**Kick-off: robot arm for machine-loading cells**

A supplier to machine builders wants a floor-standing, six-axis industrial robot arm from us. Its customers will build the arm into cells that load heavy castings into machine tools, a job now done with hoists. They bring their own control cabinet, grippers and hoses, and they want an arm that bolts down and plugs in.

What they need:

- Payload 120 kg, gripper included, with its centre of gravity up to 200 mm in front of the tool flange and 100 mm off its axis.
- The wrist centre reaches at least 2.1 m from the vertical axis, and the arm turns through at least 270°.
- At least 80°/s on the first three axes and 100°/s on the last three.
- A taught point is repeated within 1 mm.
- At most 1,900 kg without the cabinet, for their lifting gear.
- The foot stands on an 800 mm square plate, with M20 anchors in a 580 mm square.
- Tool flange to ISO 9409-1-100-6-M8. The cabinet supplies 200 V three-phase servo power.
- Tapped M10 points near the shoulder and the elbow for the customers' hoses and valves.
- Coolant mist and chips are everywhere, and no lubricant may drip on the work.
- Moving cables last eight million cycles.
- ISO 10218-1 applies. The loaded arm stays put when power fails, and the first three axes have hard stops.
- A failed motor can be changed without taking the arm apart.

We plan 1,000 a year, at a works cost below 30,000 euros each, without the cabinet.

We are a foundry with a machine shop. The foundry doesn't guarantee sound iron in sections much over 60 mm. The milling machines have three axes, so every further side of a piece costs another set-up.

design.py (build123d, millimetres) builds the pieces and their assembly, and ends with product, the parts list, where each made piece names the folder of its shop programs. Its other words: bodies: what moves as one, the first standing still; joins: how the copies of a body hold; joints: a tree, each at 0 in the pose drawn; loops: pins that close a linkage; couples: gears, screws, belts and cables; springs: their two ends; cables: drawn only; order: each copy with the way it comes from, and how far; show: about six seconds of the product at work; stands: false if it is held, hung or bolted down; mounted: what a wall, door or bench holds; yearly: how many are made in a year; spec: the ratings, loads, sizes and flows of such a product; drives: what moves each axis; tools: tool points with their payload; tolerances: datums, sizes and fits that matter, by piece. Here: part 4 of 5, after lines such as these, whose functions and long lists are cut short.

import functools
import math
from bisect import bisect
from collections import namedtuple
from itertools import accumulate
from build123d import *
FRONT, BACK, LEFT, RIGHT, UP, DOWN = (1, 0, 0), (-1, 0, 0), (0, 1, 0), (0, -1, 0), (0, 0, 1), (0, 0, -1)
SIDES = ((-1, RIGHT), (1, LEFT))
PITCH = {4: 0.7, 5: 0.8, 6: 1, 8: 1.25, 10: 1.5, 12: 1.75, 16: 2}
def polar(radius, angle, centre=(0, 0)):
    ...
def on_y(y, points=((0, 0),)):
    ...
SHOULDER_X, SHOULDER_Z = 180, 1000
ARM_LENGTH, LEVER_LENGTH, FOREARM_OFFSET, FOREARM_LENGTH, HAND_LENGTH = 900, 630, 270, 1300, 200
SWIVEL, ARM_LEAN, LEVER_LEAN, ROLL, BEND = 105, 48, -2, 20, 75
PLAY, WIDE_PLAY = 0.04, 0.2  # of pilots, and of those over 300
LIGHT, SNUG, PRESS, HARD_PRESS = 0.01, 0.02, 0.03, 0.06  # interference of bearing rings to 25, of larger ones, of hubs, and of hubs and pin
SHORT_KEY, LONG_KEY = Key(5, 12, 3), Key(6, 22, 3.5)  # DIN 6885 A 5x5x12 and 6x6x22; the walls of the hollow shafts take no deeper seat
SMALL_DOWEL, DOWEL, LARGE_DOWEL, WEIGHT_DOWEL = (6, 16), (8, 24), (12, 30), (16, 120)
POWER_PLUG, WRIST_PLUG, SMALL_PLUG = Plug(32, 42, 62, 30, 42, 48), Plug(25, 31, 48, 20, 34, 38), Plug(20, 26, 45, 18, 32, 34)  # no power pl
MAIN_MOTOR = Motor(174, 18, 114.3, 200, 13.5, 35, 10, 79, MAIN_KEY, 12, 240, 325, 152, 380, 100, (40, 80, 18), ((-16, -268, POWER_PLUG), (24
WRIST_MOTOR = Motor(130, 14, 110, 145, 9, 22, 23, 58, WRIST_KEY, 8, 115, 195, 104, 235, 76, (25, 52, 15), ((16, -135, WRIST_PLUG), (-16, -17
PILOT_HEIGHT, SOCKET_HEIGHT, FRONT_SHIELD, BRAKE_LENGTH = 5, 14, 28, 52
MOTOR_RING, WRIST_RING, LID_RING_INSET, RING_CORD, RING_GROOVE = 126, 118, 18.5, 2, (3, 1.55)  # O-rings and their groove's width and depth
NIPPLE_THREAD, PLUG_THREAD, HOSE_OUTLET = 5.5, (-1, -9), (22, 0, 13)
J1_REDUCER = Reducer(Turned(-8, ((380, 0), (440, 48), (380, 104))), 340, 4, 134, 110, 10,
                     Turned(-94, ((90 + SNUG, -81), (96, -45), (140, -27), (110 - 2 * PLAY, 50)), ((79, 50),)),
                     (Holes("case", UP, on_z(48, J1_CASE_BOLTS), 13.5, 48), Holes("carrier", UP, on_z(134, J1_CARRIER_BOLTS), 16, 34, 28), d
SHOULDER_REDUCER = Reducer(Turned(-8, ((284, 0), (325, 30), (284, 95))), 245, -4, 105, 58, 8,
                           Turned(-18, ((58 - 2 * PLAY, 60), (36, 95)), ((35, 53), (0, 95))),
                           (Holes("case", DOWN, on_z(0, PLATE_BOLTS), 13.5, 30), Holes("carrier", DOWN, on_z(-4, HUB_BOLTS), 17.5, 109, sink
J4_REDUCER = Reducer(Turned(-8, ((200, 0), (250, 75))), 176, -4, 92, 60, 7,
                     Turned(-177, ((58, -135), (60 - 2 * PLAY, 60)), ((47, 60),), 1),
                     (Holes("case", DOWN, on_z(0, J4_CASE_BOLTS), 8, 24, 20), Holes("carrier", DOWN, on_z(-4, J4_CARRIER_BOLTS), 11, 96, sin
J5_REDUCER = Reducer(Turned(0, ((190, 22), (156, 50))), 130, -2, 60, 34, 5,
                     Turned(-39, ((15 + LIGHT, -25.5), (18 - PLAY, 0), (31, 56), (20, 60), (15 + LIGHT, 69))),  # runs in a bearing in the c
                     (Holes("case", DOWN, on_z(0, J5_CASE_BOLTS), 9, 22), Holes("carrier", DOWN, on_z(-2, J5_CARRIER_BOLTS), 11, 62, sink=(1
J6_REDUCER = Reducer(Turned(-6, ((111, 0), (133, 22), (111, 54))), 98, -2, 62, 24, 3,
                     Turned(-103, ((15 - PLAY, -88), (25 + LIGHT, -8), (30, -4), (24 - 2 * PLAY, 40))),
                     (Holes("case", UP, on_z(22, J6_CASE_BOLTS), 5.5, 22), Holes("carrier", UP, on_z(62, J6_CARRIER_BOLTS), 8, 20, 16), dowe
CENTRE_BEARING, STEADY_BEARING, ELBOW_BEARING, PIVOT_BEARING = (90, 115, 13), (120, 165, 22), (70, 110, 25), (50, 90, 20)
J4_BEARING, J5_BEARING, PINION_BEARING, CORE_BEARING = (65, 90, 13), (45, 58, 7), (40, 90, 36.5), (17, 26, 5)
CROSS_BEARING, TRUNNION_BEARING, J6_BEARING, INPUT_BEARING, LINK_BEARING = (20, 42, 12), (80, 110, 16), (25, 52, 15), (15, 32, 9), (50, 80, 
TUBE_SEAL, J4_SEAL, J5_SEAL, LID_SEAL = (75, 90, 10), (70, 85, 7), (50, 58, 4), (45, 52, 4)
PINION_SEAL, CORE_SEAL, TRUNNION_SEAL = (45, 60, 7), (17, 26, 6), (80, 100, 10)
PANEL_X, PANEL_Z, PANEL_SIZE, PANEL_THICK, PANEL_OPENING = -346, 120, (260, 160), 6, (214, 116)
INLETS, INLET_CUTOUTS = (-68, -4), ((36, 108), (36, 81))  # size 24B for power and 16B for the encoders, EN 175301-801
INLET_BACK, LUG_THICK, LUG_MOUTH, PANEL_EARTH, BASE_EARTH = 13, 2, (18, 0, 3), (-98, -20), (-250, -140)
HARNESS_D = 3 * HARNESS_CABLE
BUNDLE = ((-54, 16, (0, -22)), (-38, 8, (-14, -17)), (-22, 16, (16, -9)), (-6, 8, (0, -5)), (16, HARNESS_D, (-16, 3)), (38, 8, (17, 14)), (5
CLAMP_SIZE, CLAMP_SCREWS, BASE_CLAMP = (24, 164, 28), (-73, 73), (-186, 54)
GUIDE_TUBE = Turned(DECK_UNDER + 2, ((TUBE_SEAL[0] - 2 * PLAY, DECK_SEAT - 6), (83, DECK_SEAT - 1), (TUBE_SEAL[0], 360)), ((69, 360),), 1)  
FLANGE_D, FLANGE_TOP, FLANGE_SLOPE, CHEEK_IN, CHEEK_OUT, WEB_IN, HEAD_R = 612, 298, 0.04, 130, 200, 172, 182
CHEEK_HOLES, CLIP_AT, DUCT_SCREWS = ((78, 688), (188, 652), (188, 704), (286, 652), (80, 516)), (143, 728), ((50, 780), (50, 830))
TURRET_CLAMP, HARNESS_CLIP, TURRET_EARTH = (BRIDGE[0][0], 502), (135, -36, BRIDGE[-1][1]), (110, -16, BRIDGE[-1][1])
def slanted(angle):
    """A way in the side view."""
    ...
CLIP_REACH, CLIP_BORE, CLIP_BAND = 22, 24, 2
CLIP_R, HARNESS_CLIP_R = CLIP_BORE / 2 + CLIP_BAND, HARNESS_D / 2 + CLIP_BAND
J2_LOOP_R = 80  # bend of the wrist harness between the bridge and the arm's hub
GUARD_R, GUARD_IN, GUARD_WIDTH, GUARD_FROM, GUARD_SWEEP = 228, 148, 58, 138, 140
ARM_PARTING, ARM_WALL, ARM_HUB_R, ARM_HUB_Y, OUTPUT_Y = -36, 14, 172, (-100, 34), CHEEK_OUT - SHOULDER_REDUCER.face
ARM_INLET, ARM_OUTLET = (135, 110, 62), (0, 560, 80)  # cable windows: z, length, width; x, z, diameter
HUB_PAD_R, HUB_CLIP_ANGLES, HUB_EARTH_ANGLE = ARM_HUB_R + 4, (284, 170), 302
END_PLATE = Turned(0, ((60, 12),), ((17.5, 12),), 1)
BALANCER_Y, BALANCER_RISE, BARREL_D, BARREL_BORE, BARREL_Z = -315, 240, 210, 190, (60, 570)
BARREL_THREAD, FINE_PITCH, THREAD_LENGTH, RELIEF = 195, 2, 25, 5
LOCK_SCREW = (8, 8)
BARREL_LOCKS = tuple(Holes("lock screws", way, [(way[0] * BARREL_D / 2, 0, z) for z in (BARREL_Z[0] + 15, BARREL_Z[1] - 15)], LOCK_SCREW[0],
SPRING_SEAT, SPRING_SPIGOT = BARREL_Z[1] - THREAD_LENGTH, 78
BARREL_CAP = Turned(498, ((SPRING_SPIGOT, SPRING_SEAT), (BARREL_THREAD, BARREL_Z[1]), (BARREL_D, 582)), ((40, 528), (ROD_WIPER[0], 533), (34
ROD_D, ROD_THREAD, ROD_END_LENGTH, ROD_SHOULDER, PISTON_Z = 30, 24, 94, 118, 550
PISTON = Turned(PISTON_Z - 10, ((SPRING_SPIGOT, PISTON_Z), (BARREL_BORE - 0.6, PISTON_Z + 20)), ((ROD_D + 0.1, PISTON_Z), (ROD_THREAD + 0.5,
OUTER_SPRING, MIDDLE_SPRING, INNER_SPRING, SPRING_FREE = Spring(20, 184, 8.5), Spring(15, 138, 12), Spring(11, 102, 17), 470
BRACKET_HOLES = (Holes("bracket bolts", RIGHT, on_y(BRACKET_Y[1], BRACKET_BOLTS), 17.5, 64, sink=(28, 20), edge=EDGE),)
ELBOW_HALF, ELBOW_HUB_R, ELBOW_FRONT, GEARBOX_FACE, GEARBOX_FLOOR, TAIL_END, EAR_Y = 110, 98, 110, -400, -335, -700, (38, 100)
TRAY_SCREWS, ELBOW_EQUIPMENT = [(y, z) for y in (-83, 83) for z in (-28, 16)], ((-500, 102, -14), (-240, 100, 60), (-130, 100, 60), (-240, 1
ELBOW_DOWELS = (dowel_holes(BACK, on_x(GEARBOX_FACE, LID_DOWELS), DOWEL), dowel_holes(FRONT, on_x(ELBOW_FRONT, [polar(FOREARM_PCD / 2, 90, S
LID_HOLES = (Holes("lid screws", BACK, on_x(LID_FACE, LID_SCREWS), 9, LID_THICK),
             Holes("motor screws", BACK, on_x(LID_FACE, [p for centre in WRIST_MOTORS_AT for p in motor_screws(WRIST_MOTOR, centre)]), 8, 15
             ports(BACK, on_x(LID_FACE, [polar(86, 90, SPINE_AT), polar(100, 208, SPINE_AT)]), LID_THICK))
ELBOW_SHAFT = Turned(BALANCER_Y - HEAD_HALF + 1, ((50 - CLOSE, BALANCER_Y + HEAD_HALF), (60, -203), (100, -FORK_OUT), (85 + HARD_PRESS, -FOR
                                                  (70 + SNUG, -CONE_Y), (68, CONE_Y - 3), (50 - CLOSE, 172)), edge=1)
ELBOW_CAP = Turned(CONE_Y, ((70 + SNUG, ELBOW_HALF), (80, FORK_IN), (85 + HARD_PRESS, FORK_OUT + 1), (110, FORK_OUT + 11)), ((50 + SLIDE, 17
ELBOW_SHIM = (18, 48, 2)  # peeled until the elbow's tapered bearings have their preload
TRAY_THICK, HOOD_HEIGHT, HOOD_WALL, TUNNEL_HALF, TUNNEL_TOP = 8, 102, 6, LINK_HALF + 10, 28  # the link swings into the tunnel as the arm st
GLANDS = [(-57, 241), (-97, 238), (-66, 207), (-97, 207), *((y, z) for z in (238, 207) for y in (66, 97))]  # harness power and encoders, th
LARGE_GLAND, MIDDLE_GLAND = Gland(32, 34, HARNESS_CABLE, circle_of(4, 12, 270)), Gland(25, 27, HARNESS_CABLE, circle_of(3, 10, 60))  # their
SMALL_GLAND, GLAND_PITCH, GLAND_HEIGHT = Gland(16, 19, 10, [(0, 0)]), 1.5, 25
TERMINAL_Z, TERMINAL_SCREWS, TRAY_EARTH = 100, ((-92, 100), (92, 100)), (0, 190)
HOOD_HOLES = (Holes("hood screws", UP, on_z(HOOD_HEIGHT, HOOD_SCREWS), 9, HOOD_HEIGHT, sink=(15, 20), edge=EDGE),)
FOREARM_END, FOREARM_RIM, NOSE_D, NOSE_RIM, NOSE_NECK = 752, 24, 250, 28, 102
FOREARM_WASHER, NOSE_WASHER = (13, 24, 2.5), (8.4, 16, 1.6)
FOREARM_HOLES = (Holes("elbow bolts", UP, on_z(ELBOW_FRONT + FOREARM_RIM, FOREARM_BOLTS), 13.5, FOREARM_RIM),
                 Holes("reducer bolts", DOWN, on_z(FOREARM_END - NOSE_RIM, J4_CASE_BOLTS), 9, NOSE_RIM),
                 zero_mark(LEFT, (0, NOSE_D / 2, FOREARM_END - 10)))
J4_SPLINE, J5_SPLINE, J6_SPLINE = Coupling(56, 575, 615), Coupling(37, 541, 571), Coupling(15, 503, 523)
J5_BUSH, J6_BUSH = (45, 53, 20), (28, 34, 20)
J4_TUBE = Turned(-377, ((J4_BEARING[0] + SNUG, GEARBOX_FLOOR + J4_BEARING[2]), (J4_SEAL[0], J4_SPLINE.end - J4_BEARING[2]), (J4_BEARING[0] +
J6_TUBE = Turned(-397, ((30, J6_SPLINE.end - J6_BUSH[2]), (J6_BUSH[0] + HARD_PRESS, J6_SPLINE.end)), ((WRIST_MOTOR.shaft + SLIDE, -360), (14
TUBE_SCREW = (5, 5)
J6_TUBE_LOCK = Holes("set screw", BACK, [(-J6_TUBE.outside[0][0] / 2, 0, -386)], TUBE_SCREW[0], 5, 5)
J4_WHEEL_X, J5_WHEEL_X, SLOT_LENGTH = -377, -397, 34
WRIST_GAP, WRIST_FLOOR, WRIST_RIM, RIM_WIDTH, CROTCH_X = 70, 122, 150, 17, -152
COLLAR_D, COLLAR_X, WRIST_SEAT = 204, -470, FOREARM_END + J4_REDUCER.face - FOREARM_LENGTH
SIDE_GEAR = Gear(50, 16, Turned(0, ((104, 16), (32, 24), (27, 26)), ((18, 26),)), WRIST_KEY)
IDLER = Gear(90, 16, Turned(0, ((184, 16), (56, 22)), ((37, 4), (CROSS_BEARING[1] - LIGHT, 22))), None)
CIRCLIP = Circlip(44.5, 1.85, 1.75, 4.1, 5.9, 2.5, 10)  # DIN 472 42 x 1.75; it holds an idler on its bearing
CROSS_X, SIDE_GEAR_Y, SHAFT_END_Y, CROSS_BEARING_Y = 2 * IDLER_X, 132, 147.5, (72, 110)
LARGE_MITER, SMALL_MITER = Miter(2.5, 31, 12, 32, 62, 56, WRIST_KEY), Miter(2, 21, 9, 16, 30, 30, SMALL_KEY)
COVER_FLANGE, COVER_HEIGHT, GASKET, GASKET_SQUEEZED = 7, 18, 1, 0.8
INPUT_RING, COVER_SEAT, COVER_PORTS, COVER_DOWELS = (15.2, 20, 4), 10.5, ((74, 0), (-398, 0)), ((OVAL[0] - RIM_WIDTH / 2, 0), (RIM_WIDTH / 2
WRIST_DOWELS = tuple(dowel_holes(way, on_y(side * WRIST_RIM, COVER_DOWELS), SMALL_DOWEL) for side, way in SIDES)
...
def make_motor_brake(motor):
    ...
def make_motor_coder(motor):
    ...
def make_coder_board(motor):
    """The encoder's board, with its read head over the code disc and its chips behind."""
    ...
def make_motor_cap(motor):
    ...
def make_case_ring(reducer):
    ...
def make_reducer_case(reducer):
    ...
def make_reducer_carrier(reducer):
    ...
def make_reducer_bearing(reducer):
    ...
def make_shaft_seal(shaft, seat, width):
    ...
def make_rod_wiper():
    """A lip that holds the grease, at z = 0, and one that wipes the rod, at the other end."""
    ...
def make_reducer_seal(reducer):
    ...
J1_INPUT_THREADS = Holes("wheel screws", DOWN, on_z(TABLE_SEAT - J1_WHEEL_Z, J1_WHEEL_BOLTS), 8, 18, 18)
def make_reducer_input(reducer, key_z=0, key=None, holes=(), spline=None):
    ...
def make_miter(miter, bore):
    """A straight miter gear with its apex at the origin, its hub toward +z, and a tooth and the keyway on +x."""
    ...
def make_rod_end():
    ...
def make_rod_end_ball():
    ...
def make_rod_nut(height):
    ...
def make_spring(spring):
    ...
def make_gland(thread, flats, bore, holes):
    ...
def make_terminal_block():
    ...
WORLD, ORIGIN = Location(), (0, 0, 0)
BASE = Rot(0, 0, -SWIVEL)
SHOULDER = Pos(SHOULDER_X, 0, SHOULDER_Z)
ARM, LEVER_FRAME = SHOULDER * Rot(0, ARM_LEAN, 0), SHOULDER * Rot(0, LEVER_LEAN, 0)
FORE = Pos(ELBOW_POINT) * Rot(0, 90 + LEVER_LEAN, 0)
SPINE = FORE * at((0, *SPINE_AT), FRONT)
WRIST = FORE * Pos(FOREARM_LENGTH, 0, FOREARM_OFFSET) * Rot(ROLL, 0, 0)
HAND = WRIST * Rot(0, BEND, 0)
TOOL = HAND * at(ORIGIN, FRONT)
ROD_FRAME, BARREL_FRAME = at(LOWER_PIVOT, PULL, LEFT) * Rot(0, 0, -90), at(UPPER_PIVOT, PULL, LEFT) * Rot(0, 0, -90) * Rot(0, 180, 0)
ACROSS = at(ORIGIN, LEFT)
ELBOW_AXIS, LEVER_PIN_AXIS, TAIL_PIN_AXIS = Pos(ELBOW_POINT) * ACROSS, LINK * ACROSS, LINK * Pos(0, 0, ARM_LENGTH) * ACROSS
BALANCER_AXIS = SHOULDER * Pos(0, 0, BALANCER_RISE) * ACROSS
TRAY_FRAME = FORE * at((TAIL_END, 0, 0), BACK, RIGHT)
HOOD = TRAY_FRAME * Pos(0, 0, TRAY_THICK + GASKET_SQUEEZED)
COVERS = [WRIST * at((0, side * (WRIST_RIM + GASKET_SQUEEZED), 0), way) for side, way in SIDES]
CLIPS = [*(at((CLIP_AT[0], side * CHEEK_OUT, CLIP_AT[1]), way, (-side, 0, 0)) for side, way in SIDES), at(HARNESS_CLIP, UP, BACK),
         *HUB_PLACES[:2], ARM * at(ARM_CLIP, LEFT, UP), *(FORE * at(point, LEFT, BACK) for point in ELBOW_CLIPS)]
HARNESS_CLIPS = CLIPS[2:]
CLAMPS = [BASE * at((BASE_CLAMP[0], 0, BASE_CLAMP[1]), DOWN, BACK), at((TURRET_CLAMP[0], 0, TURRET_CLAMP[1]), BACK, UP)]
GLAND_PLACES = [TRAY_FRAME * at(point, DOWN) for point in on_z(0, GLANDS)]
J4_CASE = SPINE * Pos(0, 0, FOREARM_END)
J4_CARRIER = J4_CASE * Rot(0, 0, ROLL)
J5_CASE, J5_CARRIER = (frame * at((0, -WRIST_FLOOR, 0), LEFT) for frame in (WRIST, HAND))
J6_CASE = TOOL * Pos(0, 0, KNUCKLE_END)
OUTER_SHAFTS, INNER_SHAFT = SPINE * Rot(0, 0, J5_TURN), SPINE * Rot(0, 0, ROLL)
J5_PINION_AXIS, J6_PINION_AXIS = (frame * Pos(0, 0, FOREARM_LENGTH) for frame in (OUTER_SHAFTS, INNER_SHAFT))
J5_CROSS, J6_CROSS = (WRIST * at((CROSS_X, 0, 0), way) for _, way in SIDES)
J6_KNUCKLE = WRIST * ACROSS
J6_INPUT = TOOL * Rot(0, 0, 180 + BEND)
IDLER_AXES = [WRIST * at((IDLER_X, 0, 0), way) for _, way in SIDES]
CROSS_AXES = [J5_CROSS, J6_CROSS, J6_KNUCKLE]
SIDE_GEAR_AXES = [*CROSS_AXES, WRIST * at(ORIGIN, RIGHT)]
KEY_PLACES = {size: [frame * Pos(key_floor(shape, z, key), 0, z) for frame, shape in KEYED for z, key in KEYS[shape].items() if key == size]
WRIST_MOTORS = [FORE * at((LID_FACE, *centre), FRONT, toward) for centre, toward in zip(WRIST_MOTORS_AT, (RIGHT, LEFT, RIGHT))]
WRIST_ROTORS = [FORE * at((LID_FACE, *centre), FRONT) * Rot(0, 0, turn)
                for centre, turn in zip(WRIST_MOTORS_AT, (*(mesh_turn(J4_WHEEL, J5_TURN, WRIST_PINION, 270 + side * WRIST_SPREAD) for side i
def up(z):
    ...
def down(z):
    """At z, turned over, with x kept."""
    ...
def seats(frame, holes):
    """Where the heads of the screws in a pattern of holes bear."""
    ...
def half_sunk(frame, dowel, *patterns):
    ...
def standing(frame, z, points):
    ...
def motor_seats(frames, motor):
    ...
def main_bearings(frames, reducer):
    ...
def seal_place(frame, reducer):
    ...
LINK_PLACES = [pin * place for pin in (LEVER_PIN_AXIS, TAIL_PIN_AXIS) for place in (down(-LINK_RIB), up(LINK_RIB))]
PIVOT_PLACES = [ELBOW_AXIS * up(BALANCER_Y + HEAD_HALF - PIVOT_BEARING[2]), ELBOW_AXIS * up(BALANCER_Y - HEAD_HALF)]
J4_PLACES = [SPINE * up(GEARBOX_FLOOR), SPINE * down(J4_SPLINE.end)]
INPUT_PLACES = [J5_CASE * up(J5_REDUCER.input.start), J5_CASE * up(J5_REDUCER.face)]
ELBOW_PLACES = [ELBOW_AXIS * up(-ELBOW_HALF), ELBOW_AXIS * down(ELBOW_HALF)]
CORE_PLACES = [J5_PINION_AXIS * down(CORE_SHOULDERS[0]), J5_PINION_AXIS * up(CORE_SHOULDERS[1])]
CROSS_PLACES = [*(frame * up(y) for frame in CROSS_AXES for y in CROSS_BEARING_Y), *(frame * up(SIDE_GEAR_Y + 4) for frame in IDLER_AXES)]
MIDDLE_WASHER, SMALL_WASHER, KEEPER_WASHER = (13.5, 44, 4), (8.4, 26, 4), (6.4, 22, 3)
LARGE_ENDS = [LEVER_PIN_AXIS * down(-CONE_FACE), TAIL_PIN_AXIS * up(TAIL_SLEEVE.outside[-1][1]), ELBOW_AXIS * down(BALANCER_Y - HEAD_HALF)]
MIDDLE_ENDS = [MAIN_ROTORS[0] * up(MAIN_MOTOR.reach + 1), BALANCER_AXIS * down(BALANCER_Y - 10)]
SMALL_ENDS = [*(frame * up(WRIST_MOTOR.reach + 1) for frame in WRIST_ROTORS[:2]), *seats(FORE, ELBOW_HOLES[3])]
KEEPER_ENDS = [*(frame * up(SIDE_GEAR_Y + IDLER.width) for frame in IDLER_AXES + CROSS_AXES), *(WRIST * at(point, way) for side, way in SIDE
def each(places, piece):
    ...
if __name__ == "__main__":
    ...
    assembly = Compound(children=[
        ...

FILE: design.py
        *each(LINK_PLACES, make_outer_ring(*LINK_BEARING)),  # Link bearing outer
        *each([LEVER_PIN_AXIS, TAIL_PIN_AXIS], make_link_spacer()),  # Link spacer
        *each(PIVOT_PLACES, make_inner_ring(*PIVOT_BEARING)),  # Pivot bearing inner
        *each(PIVOT_PLACES, make_outer_ring(*PIVOT_BEARING)),  # Pivot bearing outer
        ELBOW_AXIS * up(BALANCER_Y) * make_pivot_spacer(),  # Pivot spacer-1
        *each(LARGE_ENDS, make_end_plate()),  # End plate
        *each([end * up(END_PLATE.outside[0][1]) for end in LARGE_ENDS], make_cap_screw(16, 40)),  # Large end screw
        *each(MIDDLE_ENDS, make_ring(*MIDDLE_WASHER)),  # Middle washer
        *each([end * up(MIDDLE_WASHER[2]) for end in MIDDLE_ENDS], make_cap_screw(12, 25)),  # Middle end screw
        *each(SMALL_ENDS, make_ring(*SMALL_WASHER)),  # Small washer
        *each([end * up(SMALL_WASHER[2]) for end in SMALL_ENDS], make_button_screw(8, 16)),  # Small end screw
        WORLD * make_bracket(),  # Balancer bracket-1
        *each(seats(WORLD, BRACKET_HOLES[0]), make_cap_screw(16, 70)),  # Bracket bolt
        BALANCER_AXIS * make_balancer_pin(),  # Balancer pin-1
        BALANCER_AXIS * up(BALANCER_Y) * make_rod_end_ball(),  # Rod end ball-1
        ROD_FRAME * make_rod_end(),  # Rod end-1
        ROD_FRAME * make_rod(),  # Balancer rod-1
        ROD_FRAME * make_piston(),  # Spring plate-1
        ROD_FRAME * up(PISTON.outside[-1][1]) * make_rod_nut(ROD_THREAD),  # Rod nut-1
        ROD_FRAME * up(ROD_END_LENGTH) * make_rod_nut(ROD_THREAD / 2),  # Jam nut-1
        BARREL_FRAME * down(SPRING_SEAT) * make_spring(OUTER_SPRING),  # Outer spring-1
        BARREL_FRAME * down(SPRING_SEAT) * make_spring(MIDDLE_SPRING),  # Middle spring-1
        BARREL_FRAME * down(SPRING_SEAT) * make_spring(INNER_SPRING),  # Inner spring-1
        BARREL_FRAME * make_barrel(),  # Balancer barrel-1
        BARREL_FRAME * make_barrel_head(),  # Balancer head-1
        BARREL_FRAME * make_barrel_cap(),  # Balancer cap-1
        *each([seat * up(LOCK_SCREW[1] - (BARREL_D - BARREL_THREAD) / 2) for holes in BARREL_LOCKS for seat in seats(BARREL_FRAME, holes)], make_set_screw(*LOCK_SCREW)),  # Barrel lock screw
        BARREL_FRAME * up(BARREL_CAP.start) * make_ring(ROD_D + 2 * PLAY, 40 + HARD_PRESS, 30),  # Rod bush-1
        BARREL_FRAME * up(BARREL_CAP.inside[0][1]) * make_rod_wiper(),  # Rod wiper-1
        ELBOW_AXIS * make_elbow_shaft(),  # Elbow shaft-1
        ELBOW_AXIS * up(ELBOW_SHAFT.outside[-1][1]) * make_ring(*ELBOW_SHIM),  # Elbow shim-1
        ELBOW_AXIS * make_elbow_cap(),  # Elbow cap-1
        ELBOW_AXIS * up(ELBOW_CAP.outside[-1][1]) * make_cap_screw(16, 50),  # Elbow screw-1
        *each(ELBOW_PLACES, make_inner_ring(*ELBOW_BEARING)),  # Elbow bearing inner
        *each(ELBOW_PLACES, make_outer_ring(*ELBOW_BEARING)),  # Elbow bearing outer
        FORE * make_elbow_housing(),  # Elbow housing-1
        FORE * make_gearbox_lid(),  # Gearbox lid-1
        FORE * at((GEARBOX_FACE - RING_GROOVE[1] / 2, 0, 0), FRONT) * make_lid_ring(),  # Lid O-ring-1
        *each([frame * up(RING_GROOVE[1] / 2) for frame in WRIST_MOTORS], make_o_ring(WRIST_RING)),  # Wrist motor O-ring
        *each(half_sunk(FORE, DOWEL, ELBOW_DOWELS[0]), make_dowel(DOWEL)),  # Lid dowel
        *each(seats(FORE, LID_HOLES[0]), make_cap_screw(8, 35)),  # Lid screw
        *each(WRIST_MOTORS, make_motor_stator(WRIST_MOTOR)),  # Wrist motor stator
        *each(WRIST_ROTORS, make_motor_rotor(WRIST_MOTOR)),  # Wrist motor rotor
        *each(WRIST_MOTORS, make_motor_brake(WRIST_MOTOR)),  # Wrist motor brake
        *each(WRIST_MOTORS, make_motor_coder(WRIST_MOTOR)),  # Wrist motor encoder
        *each(WRIST_MOTORS, make_coder_board(WRIST_MOTOR)),  # Wrist motor encoder board
        *each(WRIST_MOTORS, make_motor_winding(WRIST_MOTOR)),  # Wrist motor winding
        *each([frame * up(z) for frame in WRIST_MOTORS for z in rotor_seats(WRIST_MOTOR)], make_motor_bearing(WRIST_MOTOR)),  # Wrist motor bearing
        *each(WRIST_MOTORS, make_motor_cap(WRIST_MOTOR)),  # Wrist motor cap
        *each(motor_seats(WRIST_MOTORS, WRIST_MOTOR), make_cap_screw(8, 25)),  # Wrist motor screw
        WRIST_ROTORS[0] * down(WRIST_MOTOR.reach + 1) * (wrist_pinion := make_wrist_pinion()),  # Wrist pinion-1
        WRIST_ROTORS[1] * up(WRIST_MOTOR.shoulder) * wrist_pinion,  # Wrist pinion-2
        OUTER_SHAFTS * up(J4_WHEEL_X) * make_j4_wheel(),  # J4 wheel-1
        OUTER_SHAFTS * up(J5_WHEEL_X) * make_j5_wheel(),  # J5 wheel-1
        OUTER_SHAFTS * make_j4_tube(),  # J4 drive shaft-1
        OUTER_SHAFTS * make_j5_tube(),  # J5 drive shaft-1
        INNER_SHAFT * make_j6_tube(),  # J6 drive shaft-1
        seats(INNER_SHAFT, J6_TUBE_LOCK)[0] * up(TUBE_SCREW[1] - (J6_TUBE.outside[0][0] - WRIST_MOTOR.shaft) / 2) * make_set_screw(*TUBE_SCREW),  # J6 set screw-1
        OUTER_SHAFTS * down(J5_SPLINE.end) * make_ring(*J5_BUSH),  # J5 guide bush-1
        INNER_SHAFT * down(J6_SPLINE.end) * make_ring(*J6_BUSH),  # J6 guide bush-1
        SPINE * up(GEARBOX_FLOOR + J4_BEARING[2] + 1) * make_shaft_seal(*J4_SEAL),  # J4 shaft seal-1
        SPINE * up(J4_TUBE.inside[0][1] - J5_SEAL[2]) * make_shaft_seal(*J5_SEAL),  # J5 shaft seal-1
        SPINE * down(GEARBOX_FACE - J5_BEARING[2] - 1.5) * make_shaft_seal(*LID_SEAL),  # Lid seal-1
        *each(J4_PLACES, make_inner_ring(*J4_BEARING)),  # J4 shaft bearing inner
        *each(J4_PLACES, make_outer_ring(*J4_BEARING)),  # J4 shaft bearing outer
        SPINE * down(GEARBOX_FACE) * make_inner_ring(*J5_BEARING),  # J5 shaft bearing inner-1
        SPINE * down(GEARBOX_FACE) * make_outer_ring(*J5_BEARING),  # J5 shaft bearing outer-1
        *each(KEY_PLACES[SHORT_KEY], make_key(SHORT_KEY)),  # Key
        *each(KEY_PLACES[LONG_KEY], make_key(LONG_KEY)),  # Long key
        TRAY_FRAME * make_tray(),  # Junction tray-1
        *each(standing(TRAY_FRAME, TRAY_THICK, TRAY_SCREWS), make_cap_screw(8, 20)),  # Tray screw
        GLAND_PLACES[0] * make_gland(*LARGE_GLAND),  # Large gland-1
        GLAND_PLACES[1] * make_gland(*MIDDLE_GLAND),  # Middle gland-1
        *each(GLAND_PLACES[2:], make_gland(*SMALL_GLAND)),  # Small gland
        TRAY_FRAME * up(TRAY_THICK) * make_terminal_block(),  # Terminal block-1
        *each(standing(TRAY_FRAME, TRAY_THICK + 6, TERMINAL_SCREWS), make_cap_screw(6, 12)),  # Terminal screw
        HOOD * up(-(GASKET + GASKET_SQUEEZED) / 2) * make_hood_gasket(),  # Hood gasket-1
        HOOD * make_hood(),  # Junction hood-1
        *each(seats(HOOD, HOOD_HOLES[0]), make_cap_screw(8, 90)),  # Hood screw
        SPINE * make_forearm(),  # Forearm-1
        *each(half_sunk(FORE, DOWEL, ELBOW_DOWELS[1]), make_dowel(DOWEL)),  # Forearm dowel
        *each(seats(SPINE, FOREARM_HOLES[0]), make_ring(*FOREARM_WASHER)),  # Forearm washer
        *each([seat * up(FOREARM_WASHER[2]) for seat in seats(SPINE, FOREARM_HOLES[0])], make_cap_screw(12, 50)),  # Forearm bolt
        *each(seats(SPINE, FOREARM_HOLES[1]), make_ring(*NOSE_WASHER)),  # J4 case washer
        *each([seat * up(NOSE_WASHER[2]) for seat in seats(SPINE, FOREARM_HOLES[1])], make_cap_screw(8, 45)),  # J4 case bolt
        J4_CASE * make_reducer_case(J4_REDUCER),  # J4 reducer case-1
        J4_CARRIER * make_reducer_carrier(J4_REDUCER),  # J4 reducer carrier-1
        OUTER_SHAFTS * up(FOREARM_END) * make_reducer_input(J4_REDUCER, spline=J4_SPLINE),  # J4 reducer input-1
        *each(main_bearings([J4_CASE], J4_REDUCER), make_reducer_bearing(J4_REDUCER)),  # J4 main bearing
        seal_place(J4_CASE, J4_REDUCER) * make_reducer_seal(J4_REDUCER),  # J4 lip seal-1
        J4_CASE * make_case_ring(J4_REDUCER),  # J4 case O-ring-1
        *each(seats(J4_CARRIER, J4_REDUCER.holes[1]), make_cap_screw(10, 100)),  # J4 carrier bolt
        WRIST * make_wrist_housing(),  # Wrist housing-1
        *each([frame * up(-(GASKET + GASKET_SQUEEZED) / 2) for frame in COVERS], make_gasket()),  # Cover gasket
        *each(COVERS, make_wrist_cover()),  # Wrist cover
        *each([seat for frame in COVERS for seat in seats(frame, COVER_HOLES[0])], make_button_screw(6, 20)),  # Cover screw
        J5_PINION_AXIS * make_j5_pinion_shaft(),  # J5 pinion shaft-1
        J6_PINION_AXIS * make_j6_pinion_shaft(),  # J6 pinion shaft-1
        J5_PINION_AXIS * up(WRIST_SEAT) * make_inner_ring(*PINION_BEARING),  # Pinion bearing inner-1
        J5_PINION_AXIS * up(WRIST_SEAT) * make_outer_ring(*PINION_BEARING),  # Pinion bearing outer-1
        *each(CORE_PLACES, make_inner_ring(*CORE_BEARING)),  # Core bearing inner
        *each(CORE_PLACES, make_outer_ring(*CORE_BEARING)),  # Core bearing outer
        J5_PINION_AXIS * down(WRIST_SEAT - 2) * make_shaft_seal(*PINION_SEAL),  # Pinion seal-1
        CORE_PLACES[0] * up(CORE_BEARING[2] + 1) * make_shaft_seal(*CORE_SEAL),  # Core seal-1
        CORE_PLACES[1] * up(CORE_BEARING[2]) * make_ring(*CORE_RING),  # Core spacer-1
        J5_PINION_AXIS * down(CROSS_X) * make_miter(LARGE_MITER, 35),  # J5 driving miter-1
        J5_CROSS * make_miter(LARGE_MITER, 18),  # J5 driven miter-1
        *each([J6_PINION_AXIS * down(CROSS_X), J6_CROSS, J6_KNUCKLE, J6_INPUT], make_miter(SMALL_MITER, 15)),  # J6 miter
        J5_CROSS * make_j5_cross_shaft(),  # J5 cross shaft-1
        *each(CROSS_AXES[1:], make_j6_cross_shaft()),  # J6 cross shaft
        *each([frame * down(SIDE_GEAR_Y + SIDE_GEAR.width) for frame in SIDE_GEAR_AXES], make_side_gear()),  # Side gear
        *each([frame * up(SIDE_GEAR_Y) * Rot(0, 0, 180 / IDLER.teeth) for frame in IDLER_AXES], make_idler()),  # Idler gear
        *each([frame * up(SIDE_GEAR_Y + IDLER.width) for frame in IDLER_AXES], make_circlip(CIRCLIP)),  # Idler circlip
        *each(IDLER_AXES, make_idler_pin()),  # Idler pin
        *each(CROSS_PLACES, make_inner_ring(*CROSS_BEARING)),  # Cross bearing inner
        *each(CROSS_PLACES, make_outer_ring(*CROSS_BEARING)),  # Cross bearing outer
        *each(KEEPER_ENDS, make_ring(*KEEPER_WASHER)),  # Keeper washer
        *each([end * up(KEEPER_WASHER[2]) for end in KEEPER_ENDS], make_button_screw(6, 12)),  # Keeper screw
        J5_CASE * make_reducer_case(J5_REDUCER),  # J5 reducer case-1
        J5_CARRIER * make_reducer_carrier(J5_REDUCER),  # J5 reducer carrier-1
        J5_CASE * make_reducer_input(J5_REDUCER, -12.5, LONG_KEY),  # J5 reducer input-1
        *each(INPUT_PLACES, make_inner_ring(*INPUT_BEARING)),  # J5 input bearing inner
        *each(INPUT_PLACES, make_outer_ring(*INPUT_BEARING)),  # J5 input bearing outer
        INPUT_PLACES[0] * up(INPUT_BEARING[2]) * make_ring(*INPUT_RING),  # J5 input spacer-1
        *each(main_bearings([J5_CASE], J5_REDUCER), make_reducer_bearing(J5_REDUCER)),  # J5 main bearing
        seal_place(J5_CASE, J5_REDUCER) * make_reducer_seal(J5_REDUCER),  # J5 lip seal-1
        J5_CASE * make_case_ring(J5_REDUCER),  # J5 case O-ring-1
        *each(seats(J5_CASE, J5_REDUCER.holes[0]), make_cap_screw(8, 40)),  # J5 case bolt
        *each(seats(J5_CARRIER, J5_REDUCER.holes[1]), make_cap_screw(10, 70)),  # J5 carrier bolt
        HAND * make_knuckle(),  # Knuckle-1
        HAND * ACROSS * make_trunnion(),  # Trunnion-1
        *each(seats(HAND * ACROSS, TRUNNION_HOLES[0]), make_cap_screw(6, 70)),  # Trunnion screw
        J6_KNUCKLE * up(WRIST_FLOOR - 22) * make_inner_ring(*TRUNNION_BEARING),  # Trunnion bearing inner-1
        J6_KNUCKLE * up(WRIST_FLOOR - 22) * make_outer_ring(*TRUNNION_BEARING),  # Trunnion bearing outer-1
        J6_KNUCKLE * down(WRIST_FLOOR - 24) * make_shaft_seal(*TRUNNION_SEAL),  # Trunnion seal-1
        J6_CASE * down(-8) * make_inner_ring(*J6_BEARING),  # J6 input bearing inner-1
        J6_CASE * down(-8) * make_outer_ring(*J6_BEARING),  # J6 input bearing outer-1
        J6_CASE * make_reducer_case(J6_REDUCER),  # J6 reducer case-1
        J6_CASE * make_reducer_carrier(J6_REDUCER),  # J6 reducer carrier-1
        J6_INPUT * up(KNUCKLE_END) * make_reducer_input(J6_REDUCER, -95, SHORT_KEY),  # J6 reducer input-1
        *each(main_bearings([J6_CASE], J6_REDUCER), make_reducer_bearing(J6_REDUCER)),  # J6 main bearing
        seal_place(J6_CASE, J6_REDUCER) * make_reducer_seal(J6_REDUCER),  # J6 lip seal-1
        J6_CASE * make_case_ring(J6_REDUCER),  # J6 case O-ring-1
        *each(seats(J6_CASE, J6_REDUCER.holes[0]), make_cap_screw(5, 35)),  # J6 case bolt
        TOOL * make_tool_flange(),  # Tool flange-1
        *each([*half_sunk(WRIST, SMALL_DOWEL, *WRIST_DOWELS), *half_sunk(TOOL, SMALL_DOWEL, FLANGE_SOCKET)], make_dowel(SMALL_DOWEL)),  # Small dowel
        *each(seats(TOOL, FLANGE_HOLES[0]), make_cap_screw(8, 25)),  # Flange screw
    ])


def copies(name, last=1, first=1):
    return [f"{name}-{k}" for k in range(first, last + 1)]


def one(*names):
    return [f"{name}-1" for name in names]


def bearing(name, k=1):
    return [f"{name} bearing inner-{k}", f"{name} bearing outer-{k}"]


def motor_fixed(name, *numbers):
    single = [f"{name} motor {part}-{k}" for k in numbers for part in ("stator", "winding", "brake", "encoder", "encoder board", "cap")]
    return single + copies(f"{name} motor bearing", 2 * numbers[-1], 2 * numbers[0] - 1)


def whole_motor(name, k):
    return [*motor_fixed(name, k), f"{name} motor rotor-{k}"]


def reducer_case(name, k=1):
    return [f"{name} reducer case-{k}", f"{name} lip seal-{k}", f"{name} case O-ring-{k}", *copies(f"{name} main bearing", 2 * k, 2 * k - 1)]


def whole_reducer(name, k=1):
    return [*reducer_case(name, k), f"{name} reducer carrier-{k}", f"{name} reducer input-{k}"]


def small_end(k):
    return [f"Small washer-{k}", f"Small end screw-{k}"]


def keeper(k):
    return [f"Keeper washer-{k}", f"Keeper screw-{k}"]


def spot(frame, point=ORIGIN):
    return [round(v, 3) for v in (frame * Pos(*point)).position]


def heading(frame, way=UP):
    return [round(v, 6) for v in ((frame * Pos(*way)).position - frame.position).normalized()]


def made(material, finish, *names):
    return {name: {"folder": name.lower().replace(" ", "_"), "material": material, "finish": finish} for name in names}


def female(holes):
    return [{"male": False, "d": holes.d, "pitch": pitch_of(holes), "from": point, "to": [p - w * holes.thread for p, w in zip(point, holes.way)]} for point in holes.points if holes.thread]


def thread(male, d, pitch, start, end):
    return {"male": male, "d": d, "pitch": pitch, "from": [0, 0, start], "to": [0, 0, end]}


def bought_bearing(name, kind, grams):
    return {f"{name} bearing {ring}": {"bought": kind, "material": "steel", "finish": "steel", "grams": grams * share} for ring, share in (("inner", 1 / 3), ("outer", 2 / 3))}


def bought_motor(name, motor, kind, kg):
    sockets = [{"male": True, "d": plug.thread, "pitch": 1.5, "from": [motor.block, y, z], "to": [motor.block + SOCKET_HEIGHT, y, z]} for y, z, plug in motor.sockets]
    parts = (("stator", 0.38, "#25262c paint", "steel", sockets), ("rotor", 0.25, "steel", "steel", female(draw_thread(motor))), ("winding", 0.25, "copper", "copper", []),
             ("bearing", 0.01, "steel", "steel", []), ("brake", 0.088, "zinc steel", "steel", []), ("encoder", 0.007, "aluminium", "aluminium", []),
             ("encoder board", 0.0006, "green plastic", "phenolic laminate", []), ("cap", 0.0044, "#d8374a plastic", "PBT-GF30", []))
    return {f"{name} motor {part}": {"bought": kind, "grams": 1000 * kg * share, "finish": finish, "material": material, "threads": threads} for part, share, finish, material, threads in parts}


def bought_reducer(name, reducer, kind, kg, finish="blackened steel", input_threads=()):
    parts = (("reducer case", 0.34, finish, "steel", female(reducer.holes[0])), ("reducer carrier", 0.568, "blackened steel", "steel", female(reducer.holes[1])),
             ("reducer input", 0.06 if len(reducer.input.inside) == 1 else 0.03, "steel", "steel", input_threads), ("main bearing", 0.03, "steel", "steel", []),
             ("lip seal", 0.002, "black rubber", "rubber NBR", []), ("case O-ring", 0.0001, "black rubber", "rubber NBR", []))
    return {f"{name} {part}": {"bought": kind, "grams": 1000 * kg * share, "finish": look, "material": material, "threads": threads} for part, share, look, material, threads in parts}


def hinge(name, on, moves, frame):
    return {"name": name, "type": "hinge", "on": on, "moves": moves, "at": spot(frame), "axis": heading(frame)}


def pose(*angles):
    return {f"J{k}": angle for k, angle in enumerate(angles, 1)}


def axis(name, on, moves, frame, span, **others):
    """A driven hinge; while it runs, the servos hold the other five."""
    return {**hinge(name, on, moves, frame), "range": span, "after": {other: others.get(other, angle) for other, angle in pose(0, 0, 0, 0, 0, 0).items() if other != name}}


def couple(follows, drive, ratio, follower, driver, **more):
    return {"follows": follows, "drive": drive, "ratio": ratio, "between": [follower, driver], **more}


def put(names, frame, way, travel):
    return {"put": [names] if isinstance(names, str) else names, "from": heading(frame, way), "travel": travel}


def put_each(name, places, *numbers):
    """Copies that each go straight onto their own seat."""
    return [put(f"{name}-{k}", places[k - 1], UP, 45) for k in numbers]


def put_along(names, frame, *moves):
    return {"put": [names] if isinstance(names, str) else names, "path": [[round(v, 3) for v in (frame * Pos(*move)).position - frame.position] for move in moves]}


def along_forearm(points, way, *names):
    """Bolts and washers that come in from the side, between the forearm's two flanges."""
    return [put_along(f"{name}-{k}", SPINE, (0, 0, 450 * way), (x, y, 0)) for name in names for k, (x, y) in enumerate(points, 1)]


def group(name, first, *steps):
    return {"group": name, "steps": [{"put": [first] if isinstance(first, str) else first}, *steps]}


def via(body, frame, point, way):
    return [body, spot(frame, point), heading(frame, way)]


def into_plug(body, place, plug):
    return via(body, place, (plug.outlet, 0, plug.outlet_z), BACK)


def into_lug(body, place):
    return via(body, place, LUG_MOUTH, BACK)


def through_j1(k, inlet, aside=0, above=0):
    """From an inlet down through the deck and the base's clamp, up the guide tube, where the bundle is straight at J1's middle, and through the turret's clamp."""
    (middle, d, (x, y)), (length, _, height) = BUNDLE[k], CLAMP_SIZE
    lane, place = middle + aside, (x - above, y + aside)
    low, high = GUIDE_TUBE.start, GUIDE_TUBE.outside[-1][1]
    pins = ((INLETS[0], PANEL_Z + 0.6 * middle + 12), (INLETS[1] + 0.3 * middle, PANEL_Z + 0.3 * middle - (34 if d == HARNESS_D else 24)))[inlet]
    return [via("base", BASE * Pos(0, aside, above), (PANEL_X + INLET_BACK, *pins), FRONT),
            *(via("base", CLAMPS[0], (end, lane, height / 2 - above), BACK) for end in (length / 2, -length / 2)), via("base", BASE, (x - 54, (lane + 2 * place[1]) / 3, 20 - x / 4 + above), FRONT),
            *(via("base" if third < 2 else "turret", BASE * Rot(0, 0, SWIVEL * third / 3), (*place, low + (high - low) * third / 3), UP) for third in range(4)),
            *(via("turret", CLAMPS[1], (end, lane, height / 2 + above), FRONT) for end in (-length / 2, length / 2))]


def through_clip(body, k, lane, way=FRONT):
    return via(body, CLIPS[k], (0, CLIP_REACH + lane, CLIP_R), way)


def through_harness_clip(body, k, way=FRONT):
    return via(body, HARNESS_CLIPS[k], (0, CLIP_REACH, HARNESS_CLIP_R), way)

def to_cheek(k, lane):
    """Up behind a cheek, round its rear edge and through the clip."""
    side, z = SIDES[k][0], CLIP_AT[1] + CLIP_REACH + lane
    return [via("turret", WORLD, (-20, side * 166, z - 36 + lane), (0, side, 0.6)), via("turret", WORLD, (40, side * (CHEEK_OUT + CLIP_R + 8), z), FRONT), through_clip("turret", k, lane, (-side, 0, 0))]


def j2_loop(y):
    """Straight off the bridge, and round an open loop onto the arm's hub. The loop rolls along as J2 turns and keeps its length."""
    radius, drop = HUB_PAD_R + HARNESS_CLIP_R + J2_LOOP_R, SHOULDER_Z - HARNESS_CLIP[2] - HARNESS_CLIP_R - J2_LOOP_R
    ahead = math.degrees(math.acos(drop / radius))
    centre, turns = polar(radius, 270 + ahead), [(180 + ahead) * k / 6 for k in range(7)]
    return [via("turret", SHOULDER, on_y(y, [polar(J2_LOOP_R, 270 + turn, centre)])[0], slanted(turn)) for turn in turns]


def through_gland(k, way, hole=(0, 0)):
    return [via("forearm", GLAND_PLACES[k], (*hole, z), way) for z in (-TRAY_THICK, GLAND_HEIGHT)[::way[2]]]


def terminal(y, height, way):
    return via("forearm", FORE, (TAIL_END - TRAY_THICK - height, y, TERMINAL_Z + 20), way)


def harness_way():
    """The harness's middle: over the bridge, through J2's loop, round the hub under the guard, through the arm, and in a loop past the elbow to the tail."""
    middle = sum(HUB_CLIP_ANGLES) / 2
    return [via("turret", WORLD, (-2, -2, 644), (0, -0.3, 1)), via("turret", WORLD, (50, -36, HARNESS_CLIP[2] + HARNESS_CLIP_R + 4), (1, -0.4, 0)), through_harness_clip("turret", 0, BACK),
            *j2_loop(ARM_PARTING - CLIP_REACH), through_harness_clip("upper arm", 1, BACK),
            via("upper arm", ARM, on_y(ARM_HUB_Y[0] + GUARD_WIDTH / 2, [polar(HUB_PAD_R + HARNESS_CLIP_R, middle)])[0], slanted(middle - 90)), through_harness_clip("upper arm", 2, BACK),
            via("upper arm", ARM, (-150, ARM_PARTING, ARM_INLET[0]), (1, 0, 1)), via("upper arm", ARM, (10, ARM_PARTING, 360), (0.2, 0, 1)),
            via("upper arm", ARM, (0, 150, ARM_OUTLET[1]), (0, 1, 0.6)), through_harness_clip("upper arm", 3), via("upper arm", ARM, (0, 250, ARM_LENGTH - 30), UP),
            through_harness_clip("forearm", 4), through_harness_clip("forearm", 5), via("forearm", FORE, (-520, 160, 240), (-1, -0.4, 0.2))]


def to_junction_box(gland, hole, aside, above):
    """One cable, at its place in the harness, and through its own hole in a gland."""
    return [*(via(body, at(point, way, Vector(way).cross(Vector(LEFT))), (above, -aside, 0), UP) for body, point, way in harness_way()),
            *through_gland(gland, DOWN, hole), terminal(-0.7 * GLANDS[gland][0] - hole[0], 58 - hole[1], DOWN)]


def wrist_lead(gland, place, plug, height):
    return [terminal(-0.7 * GLANDS[gland][0], height, UP), *through_gland(gland, UP), into_plug("forearm", place, plug)]


YELLOW, DARK = "#f0cf14 paint", "#3c3b40 paint"
J1_RATIO, SHOULDER_RATIO, J4_RATIO, J5_RATIO, J6_RATIO = 35.6, 129, 81, 81, 81
SPRINGS = ("Outer spring", "Middle spring", "Inner spring")
SCREWS = {"Inlet screw": "M4x10", "Earth screw": "M5x8", "Panel screw": "M6x16", "J1 carrier bolt": "M16x50", "J1 case bolt": "M12x70", "J1 wheel screw": "M8x35", "Turret bolt": "M16x40", "Duct screw": "M8x20",
          "Clip screw": "M6x12", "Main motor screw": "M12x35", "Hub bolt": "M16x120", "Plate bolt": "M12x70", "Guard screw": "M6x12", "Counterweight bolt": "M16x200",
          "Large end screw": "M16x40", "Middle end screw": "M12x25", "Bracket bolt": "M16x70", "Elbow screw": "M16x50", "Lid screw": "M8x35", "Wrist motor screw": "M8x25",
          "Tray screw": "M8x20", "Terminal screw": "M6x12", "Hood screw": "M8x90", "Forearm bolt": "M12x50", "J4 case bolt": "M8x45", "J4 carrier bolt": "M10x100",
          "J5 case bolt": "M8x40", "J5 carrier bolt": "M10x70", "Trunnion screw": "M6x70", "J6 case bolt": "M5x35", "Flange screw": "M8x25", "Clamp screw": "M6x40", "Dog screw": "M16x60"}
PAINTED_OVER = ("Turret bolt", "Bracket bolt", "Counterweight bolt", "Large end screw", "Forearm bolt", "J4 case bolt")

PIECES = {
    **made("cast iron", DARK, "Base"),
    **made("cast iron", YELLOW, "Table", "Motor plate", "Upper arm", "J3 lever", "Right counterweight", "Left counterweight", "Balancer head", "Balancer cap"),
    **made("cast iron", "blackened steel", "Spring plate"),
    **made("rubber NBR", "black rubber", "Cover gasket", "Hood gasket"),
    **made("ductile iron", YELLOW, "Turret", "Link", "Balancer bracket"),
    **made("aluminium A356", YELLOW, "Elbow housing", "Forearm", "Wrist housing", "Wrist cover", "Knuckle", "Junction hood"),
    **made("aluminium 6061-T6", YELLOW, "Gearbox lid"),
    **made("steel DC01", "#2c2e38 paint", "Cable duct", "Guard side", "Guard band"),
    **made("mild steel S235", DARK, "Connector panel"),
    **made("mild steel S235", YELLOW, "Junction tray"),
    **made("structural steel S355", YELLOW, "Balancer barrel"),
    **made("steel C45", "blackened steel", "Guide tube", "Lever spacer", "Tail sleeve", "Elbow cap", "J4 drive shaft", "J5 drive shaft", "J6 drive shaft", "Trunnion", "Tool flange", "Idler pin",
           "Stop dog", "Link spacer", "Pivot spacer"),
    **made("steel C45", YELLOW, "End plate"),
    **made("alloy steel 42CrMo4", "blackened steel", "Lever pin", "Tail pin", "Elbow shaft", "Balancer pin", "J5 pinion shaft", "J6 pinion shaft", "J5 cross shaft", "J6 cross shaft"),
    **made("steel C45", "chrome", "Balancer rod"),
    **made("case-hardening steel 16MnCr5", "steel", "J1 pinion", "J1 wheel", "Wrist pinion", "J4 wheel", "J5 wheel", "Side gear", "Idler gear"),
    **bought_motor("Main", MAIN_MOTOR, "AC servo motor 200 V 6.3 kW, 30 N m continuous at 2000 rpm, with 35 N m brake, shaft seal, thermal protector and absolute encoder", 38),
    **bought_motor("Wrist", WRIST_MOTOR, "AC servo motor 200 V 1.8 kW, 5.5 N m continuous at 3100 rpm, with 8 N m brake, shaft seal, thermal protector and absolute encoder", 11),
    **bought_reducer("J1", J1_REDUCER, "hollow cycloidal reducer RV-320C, 3136 N m", 80, input_threads=female(J1_INPUT_THREADS)),
    **bought_reducer("Shoulder", SHOULDER_REDUCER, "cycloidal reducer RV-320E-129, 3136 N m", 44),
    **bought_reducer("J4", J4_REDUCER, "hollow cycloidal reducer size 100, 81:1, 980 N m, tilting moment 2450 N m, sealed and greased", 21, YELLOW),
    **bought_reducer("J5", J5_REDUCER, "cycloidal reducer RV-60N-81, 600 N m", 8.5),
    **bought_reducer("J6", J6_REDUCER, "cycloidal reducer RV-25N-81, 245 N m, tilting moment 784 N m", 4),
    **bought_bearing("Centre", "ball bearing 6818 C3 90x115x13", 280),
    **bought_bearing("Steady", "ball bearing 6924-2RS 120x165x22", 1150),
    **bought_bearing("Elbow", "tapered roller bearing 32014 70x110x25 with sealing ring", 840),
    **bought_bearing("Link", "tapered roller bearing 32010 50x80x20 with sealing ring", 370),
    **bought_bearing("Pivot", "ball bearing 6210-2RS 50x90x20", 460),
    **bought_bearing("J4 shaft", "ball bearing 6913-2RS C3 65x90x13", 220),
    **bought_bearing("J5 shaft", "ball bearing 6809 C3 45x58x7", 40),
    **bought_bearing("Pinion", "double-row ball bearing 3308 C3 40x90x36.5", 950),
    **bought_bearing("Trunnion", "ball bearing 6916 80x110x16", 380),
    **bought_bearing("Core", "BEARING 6803", 8),
    **bought_bearing("Cross", "BEARING 6004", 69),
    **bought_bearing("J5 input", "BEARING 6002", 30),
    **bought_bearing("J6 input", "BEARING 6205", 128),
    **{name: {"bought": f"ISO4762 {size}", "finish": YELLOW if name in PAINTED_OVER else "blackened steel"} for name, size in SCREWS.items()},
    "Small end screw": {"bought": "ISO7380 M8x16"},
    "Cover screw": {"bought": "ISO7380 M6x20", "finish": YELLOW},
    "Keeper screw": {"bought": "ISO7380 M6x12"},
    **{name: {"bought": f"ISO2338 {d}x{length}"} for name, (d, length) in (
        ("Small dowel", SMALL_DOWEL), ("Lid dowel", DOWEL), ("Forearm dowel", DOWEL), ("Large dowel", LARGE_DOWEL), ("Counterweight dowel", WEIGHT_DOWEL))},
    **{name: {"bought": f"ISO4026 M{d}x{length}"} for name, (d, length) in (("Barrel lock screw", LOCK_SCREW), ("J6 set screw", TUBE_SCREW))},
    "Forearm washer": {"bought": "ISO7089 M12", "finish": YELLOW},
    "J4 case washer": {"bought": "ISO7089 M8", "finish": YELLOW},
    "Jam nut": {"bought": "ISO4035 M24x2"},
    **{name: {"bought": f"ORING {bore}x{RING_CORD}", "material": "rubber NBR"} for name, bore in (("Motor O-ring", MOTOR_RING), ("Wrist motor O-ring", WRIST_RING))},
    "Lid O-ring": {"bought": f"endless round sealing cord {RING_CORD} mm", "material": "rubber NBR", "finish": "black rubber"},
    **{name: {"bought": f"hardened straight miter gear, module {miter.module}, {miter.teeth} teeth, bore {bore}", "material": "steel", "finish": "steel"}
       for name, miter, bore in (("J5 driving miter", LARGE_MITER, 35), ("J5 driven miter", LARGE_MITER, 18), ("J6 miter", SMALL_MITER, 15))},
    **{name: {"bought": f"radial lip seal {shaft}x{seat}x{width}", "material": "rubber NBR", "finish": "black rubber"} for name, (shaft, seat, width) in (
        ("Tube seal", TUBE_SEAL), ("J4 shaft seal", J4_SEAL), ("J5 shaft seal", J5_SEAL), ("Lid seal", LID_SEAL), ("Pinion seal", PINION_SEAL), ("Core seal", CORE_SEAL), ("Trunnion seal", TRUNNION_SEAL))},
    **{name: {"bought": f"sintered bronze bush {bore}x{outside}x{length}", "material": "bronze", "finish": "bronze"} for name, (bore, outside, length) in (("J5 guide bush", J5_BUSH), ("J6 guide bush", J6_BUSH))},
    "J5 input spacer": {"bought": "bearing spacer ring 15 x 20 x 4", "material": "steel", "finish": "steel"},
    "Core spacer": {"bought": "bearing spacer ring 17 x 20 x 2", "material": "steel", "finish": "steel"},
    "Idler circlip": {"bought": "circlip DIN 472 42 x 1.75", "material": "spring steel", "finish": "blackened steel", "flexible": True},
    "Middle washer": {"bought": "washer DIN 440 M12", "material": "steel", "finish": "zinc steel"},
    "Small washer": {"bought": "shaft end washer 8.4 x 26 x 4", "material": "steel", "finish": "zinc steel"},
    "Keeper washer": {"bought": "shaft end washer 6.4 x 22 x 3", "material": "steel", "finish": "zinc steel"},
    "Elbow shim": {"bought": "laminated peel shim 18 x 48 x 2, layers of 0.05", "material": "steel", "finish": "steel"},
    **{name: {"bought": f"parallel key DIN 6885 A {key.width}x{key.width}x{key.length}", "material": "steel", "finish": "steel"} for name, key in (("Key", SHORT_KEY), ("Long key", LONG_KEY))},
    "Grease nipple": {"bought": "grease nipple DIN 71412 M10x1", "material": "steel", "finish": "zinc steel", "threads": [thread(True, 10, 1, 0, -NIPPLE_THREAD)]},
    **{name: {"bought": "taper plug DIN 906 M10x1", "material": "steel", "finish": finish, "threads": [thread(True, 10, 1, *PLUG_THREAD)]} for name, finish in (("Grease plug", "zinc steel"), ("Oil plug", YELLOW))},
    "Hose elbow": {"bought": "swivel elbow M10x1 for 10 mm grease hose", "material": "brass", "finish": "brass", "threads": [thread(True, 10, 1, 0, -NIPPLE_THREAD)]},
    "Bumper": {"bought": "rubber buffer 50x20 with M10 stud", "material": "rubber NBR", "finish": "black rubber", "threads": [thread(True, 10, PITCH[10], 0, -14)]},  # its stud is steel
    "Rod end": {"bought": "rod end SI 25 M24x2", "material": "steel", "finish": YELLOW, "threads": [thread(False, ROD_THREAD, FINE_PITCH, ROD_END_LENGTH, 50)]},
    "Rod end ball": {"bought": "rod end SI 25 M24x2", "material": "steel", "finish": "steel"},
    "Rod nut": {"bought": "all-metal lock nut ISO 10513 M24x2", "material": "steel", "finish": "zinc steel", "threads": [thread(False, ROD_THREAD, FINE_PITCH, 0, ROD_THREAD)]},
    "Rod bush": {"bought": "sintered bronze bush 30x40x30", "material": "bronze", "finish": "bronze"},
    "Rod wiper": {"bought": "double-lip rod wiper 30x38x5/6.5", "material": "rubber NBR", "finish": "black rubber"},
    **made("spring steel", "blackened steel", *SPRINGS),  # shot-peened and greased, the middle one wound left-handed
    **{name: {"bought": f"keyed right-angle circular plug, {kind}", "material": "aluminium", "finish": "#2b2d2b paint", "grams": grams, "threads": [thread(False, plug.thread, 1.5, 1, SOCKET_HEIGHT)]}
       for name, plug, kind, grams in (("Power plug", POWER_PLUG, "7 poles, 500 V 70 A", 170), ("Wrist power plug", WRIST_PLUG, "7 poles, 500 V 23 A", 90), ("Small plug", SMALL_PLUG, "10 poles, for encoders", 60))},
    "Inlet connector": {"bought": "keyed rectangular modular connector 24B in bulkhead housing, 500 V 70 A", "material": "aluminium", "finish": "grey paint", "grams": 300},
    "Signal inlet": {"bought": "keyed rectangular connector 16B in bulkhead housing, 72 poles", "material": "aluminium", "finish": "grey paint", "grams": 240},
    "Battery box": {"bought": "battery box with screwed lid, four alkaline D cells, 6 V, 0.5 A fuse and blocking diode", "material": "ABS", "finish": "black plastic", "grams": 650},
    "Terminal block": {"bought": "plug-in terminal block, 48 poles, 500 V 24 A", "material": "PA6", "finish": "grey plastic", "grams": 450},
    **{name: {"bought": f"lined P-clip DIN 3016 {bore} mm", "material": "steel", "finish": "blackened steel"} for name, bore in (("Cable clip", CLIP_BORE), ("Harness clip", HARNESS_D))},
    "Cable clamp": {"bought": "split strain-relief block for six cables and a bundle, with inserts", "material": "PA6", "finish": "black plastic"},
    "Tube bush": {"bought": "slit edge-protection bush for 75 mm conduit", "material": "PA6", "finish": "black plastic"},
    "Earth lug": {"bought": "earth ring terminal M5 with serrated washer", "material": "copper", "finish": "zinc steel"},
    **{name: {"bought": f"cable gland M{gland.thread}x1.5, IP68" + (f", with multiple seal {len(gland.holes)} x {gland.bore} mm" if len(gland.holes) > 1 else ""),
              "material": "brass", "finish": "zinc steel", "threads": [thread(True, gland.thread, GLAND_PITCH, 0, -TRAY_THICK)]}
       for name, gland in (("Large gland", LARGE_GLAND), ("Middle gland", MIDDLE_GLAND), ("Small gland", SMALL_GLAND))},
}
PIECES["Balancer head"]["threads"] = [thread(True, BARREL_THREAD, FINE_PITCH, BARREL_Z[0] + RELIEF, BARREL_Z[0] + THREAD_LENGTH)]
PIECES["Balancer cap"]["threads"] = [thread(True, BARREL_THREAD, FINE_PITCH, SPRING_SEAT, BARREL_Z[1] - RELIEF)]
PIECES["Balancer barrel"]["threads"] = [thread(False, BARREL_THREAD, FINE_PITCH, end, end + way * THREAD_LENGTH) for end, way in zip(BARREL_Z, (1, -1))]

product = {
    "name": "Six-axis industrial robot, 120 kg, with parallel link, counterweight and spring balancer",
    "yearly": 1000,
    "pieces": PIECES,
    "stands": False,
    "mounted": ["Base-1"],
    "bodies": {
        "base": ["Base-1"],
        "turret": [*one("Table", "Turret", "Tube seal", "Centre bearing outer", "Stop dog", "Dog screw", "Cable duct", "Balancer bracket", "Balancer pin", "Rod end ball"),
                   *reducer_case("J1"), *reducer_case("Shoulder"), *reducer_case("Shoulder", 2), *copies("Large dowel", 4, 2), *copies("Bumper", 5, 3), "Cable clamp-2", *copies("Clamp screw", 4, 3),
                   *motor_fixed("Main", 1, 2, 3), *copies("J1 case bolt", 16), *copies("Turret bolt", 12), *copies("Duct screw", 2), *copies("Cable clip", 2), "Harness clip-1", *copies("Clip screw", 3), *copies("Motor O-ring", 3),
                   *copies("Main motor screw", 12), *copies("Power plug", 3), *copies("Small plug", 3), *copies("Motor plate", 2), *copies("Plate bolt", 32), *copies("Grease nipple", 3), *copies("Bracket bolt", 4),
                   "Middle washer-2", "Middle end screw-2", *copies("Grease plug", 3), "Earth lug-4", "Earth screw-4"],
        "upper arm": [*one("Upper arm", "Shoulder reducer carrier", "Bumper", "Guard side", "Guard band", "Steady bearing outer", "Elbow shaft", "Elbow shim", "Elbow cap", "Elbow screw", "Pivot spacer"),
                      *copies("Hub bolt", 9), *copies("Guard screw", 3), *copies("Elbow bearing inner", 2), *copies("Pivot bearing inner", 2), "End plate-3", "Large end screw-3",
                      *copies("Harness clip", 4, 2), *copies("Clip screw", 6, 4), "Earth lug-5", "Earth screw-5"],
        "lever": [*one("J3 lever", "Steady bearing inner", "Right counterweight", "Left counterweight", "Lever pin", "Lever spacer", "Link spacer", "End plate", "Large end screw"), *copies("Link bearing inner", 2),
                  "Shoulder reducer carrier-2", *copies("Hub bolt", 18, 10), *copies("Counterweight bolt", 3), *copies("Counterweight dowel", 2), "Bumper-2"],
        "link": ["Link-1", *copies("Link bearing outer", 4)],
        "balancer": [*one("Balancer barrel", "Balancer head", "Balancer cap", "Rod bush", "Rod wiper", *SPRINGS), *copies("Pivot bearing outer", 2), *copies("Barrel lock screw", 4)],
        "balancer rod": one("Balancer rod", "Rod end", "Spring plate", "Rod nut", "Jam nut"),
        "forearm": [*one("Elbow housing", "Gearbox lid", "Forearm", "Forearm dowel", "Tail pin", "Tail sleeve", "J5 shaft bearing outer", "J4 shaft seal", "Lid seal", "Lid O-ring"),
                    *one("Junction tray", "Terminal block", "Junction hood", "Hood gasket", "Large gland", "Middle gland"), *reducer_case("J4"), *motor_fixed("Wrist", 1, 2, 3),
                    *copies("Elbow bearing outer", 2), *copies("J4 shaft bearing outer", 2), *copies("Link bearing inner", 4, 3), "Link spacer-2", "End plate-2", "Large end screw-2",
                    *copies("Wrist power plug", 3), *copies("Small plug", 6, 4), *copies("Lid dowel", 2), *copies("Lid screw", 9), *copies("Wrist motor screw", 12), *copies("Tray screw", 4), *copies("Small gland", 6),
                    *copies("Terminal screw", 2), *copies("Hood screw", 4), *(copy for name in ("Forearm bolt", "Forearm washer", "J4 case bolt", "J4 case washer") for copy in copies(name, 12)),
                    *copies("Small washer", 6, 3), *copies("Small end screw", 6, 3), *copies("Wrist motor O-ring", 3), *copies("Oil plug", 2), *copies("Harness clip", 6, 5), *copies("Clip screw", 8, 7), "Earth lug-3", "Earth screw-3"],
        "wrist": [*one("Wrist housing", "J4 reducer carrier", "Pinion bearing outer", "Trunnion bearing outer", "J5 input bearing outer", "Pinion seal", "Trunnion seal"), *reducer_case("J5"),
                  *copies("J4 carrier bolt", 8), *copies("Wrist cover", 2), *copies("Cover screw", 20), *copies("Cover gasket", 2), *copies("Small dowel", 4), *copies("Oil plug", 8, 3),
                  *copies("Idler pin", 2), *copies("Cross bearing outer", 4), *copies("Cross bearing inner", 8, 7), *copies("J5 case bolt", 12), *(copy for k in (1, 2, 6, 7, 8, 9) for copy in keeper(k))],
        "hand": [*one("Knuckle", "Trunnion", "J5 reducer carrier", "Trunnion bearing inner", "J6 input bearing outer"), *reducer_case("J6"), *copies("Cross bearing outer", 6, 5), *copies("J5 carrier bolt", 9),
                 *copies("Trunnion screw", 6), *copies("J6 case bolt", 12), *copies("Oil plug", 10, 9), "J5 input bearing outer-2"],
        "flange": [*one("Tool flange", "J6 reducer carrier"), *copies("Flange screw", 6), "Small dowel-5"],
        "J1 centre gear": [*one("J1 wheel", "J1 reducer input", "Centre bearing inner"), *copies("J1 wheel screw", 6)],
        "J1 rotor": one("Main motor rotor", "J1 pinion", "Middle washer", "Middle end screw"),
        "J2 rotor": ["Main motor rotor-2", "Shoulder reducer input-1"],
        "J3 rotor": ["Main motor rotor-3", "Shoulder reducer input-2"],
        "J4 shaft": [*one("J4 drive shaft", "J4 wheel", "J4 reducer input", "J5 shaft seal", "Long key"), *copies("J4 shaft bearing inner", 2)],
        "J4 rotor": one("Wrist motor rotor", "Wrist pinion", "Small washer", "Small end screw"),
        "J5 input": [*one("J5 reducer input", "J5 input spacer"), "Side gear-4", *copies("J5 input bearing inner", 2)],
        "J5 idler": ["Idler gear-1", "Idler circlip-1", "Cross bearing outer-7"],
        "J5 cross shaft": [*one("J5 cross shaft", "J5 driven miter", "Side gear"), *copies("Cross bearing inner", 2), *copies("Long key", 4, 3), *keeper(3)],
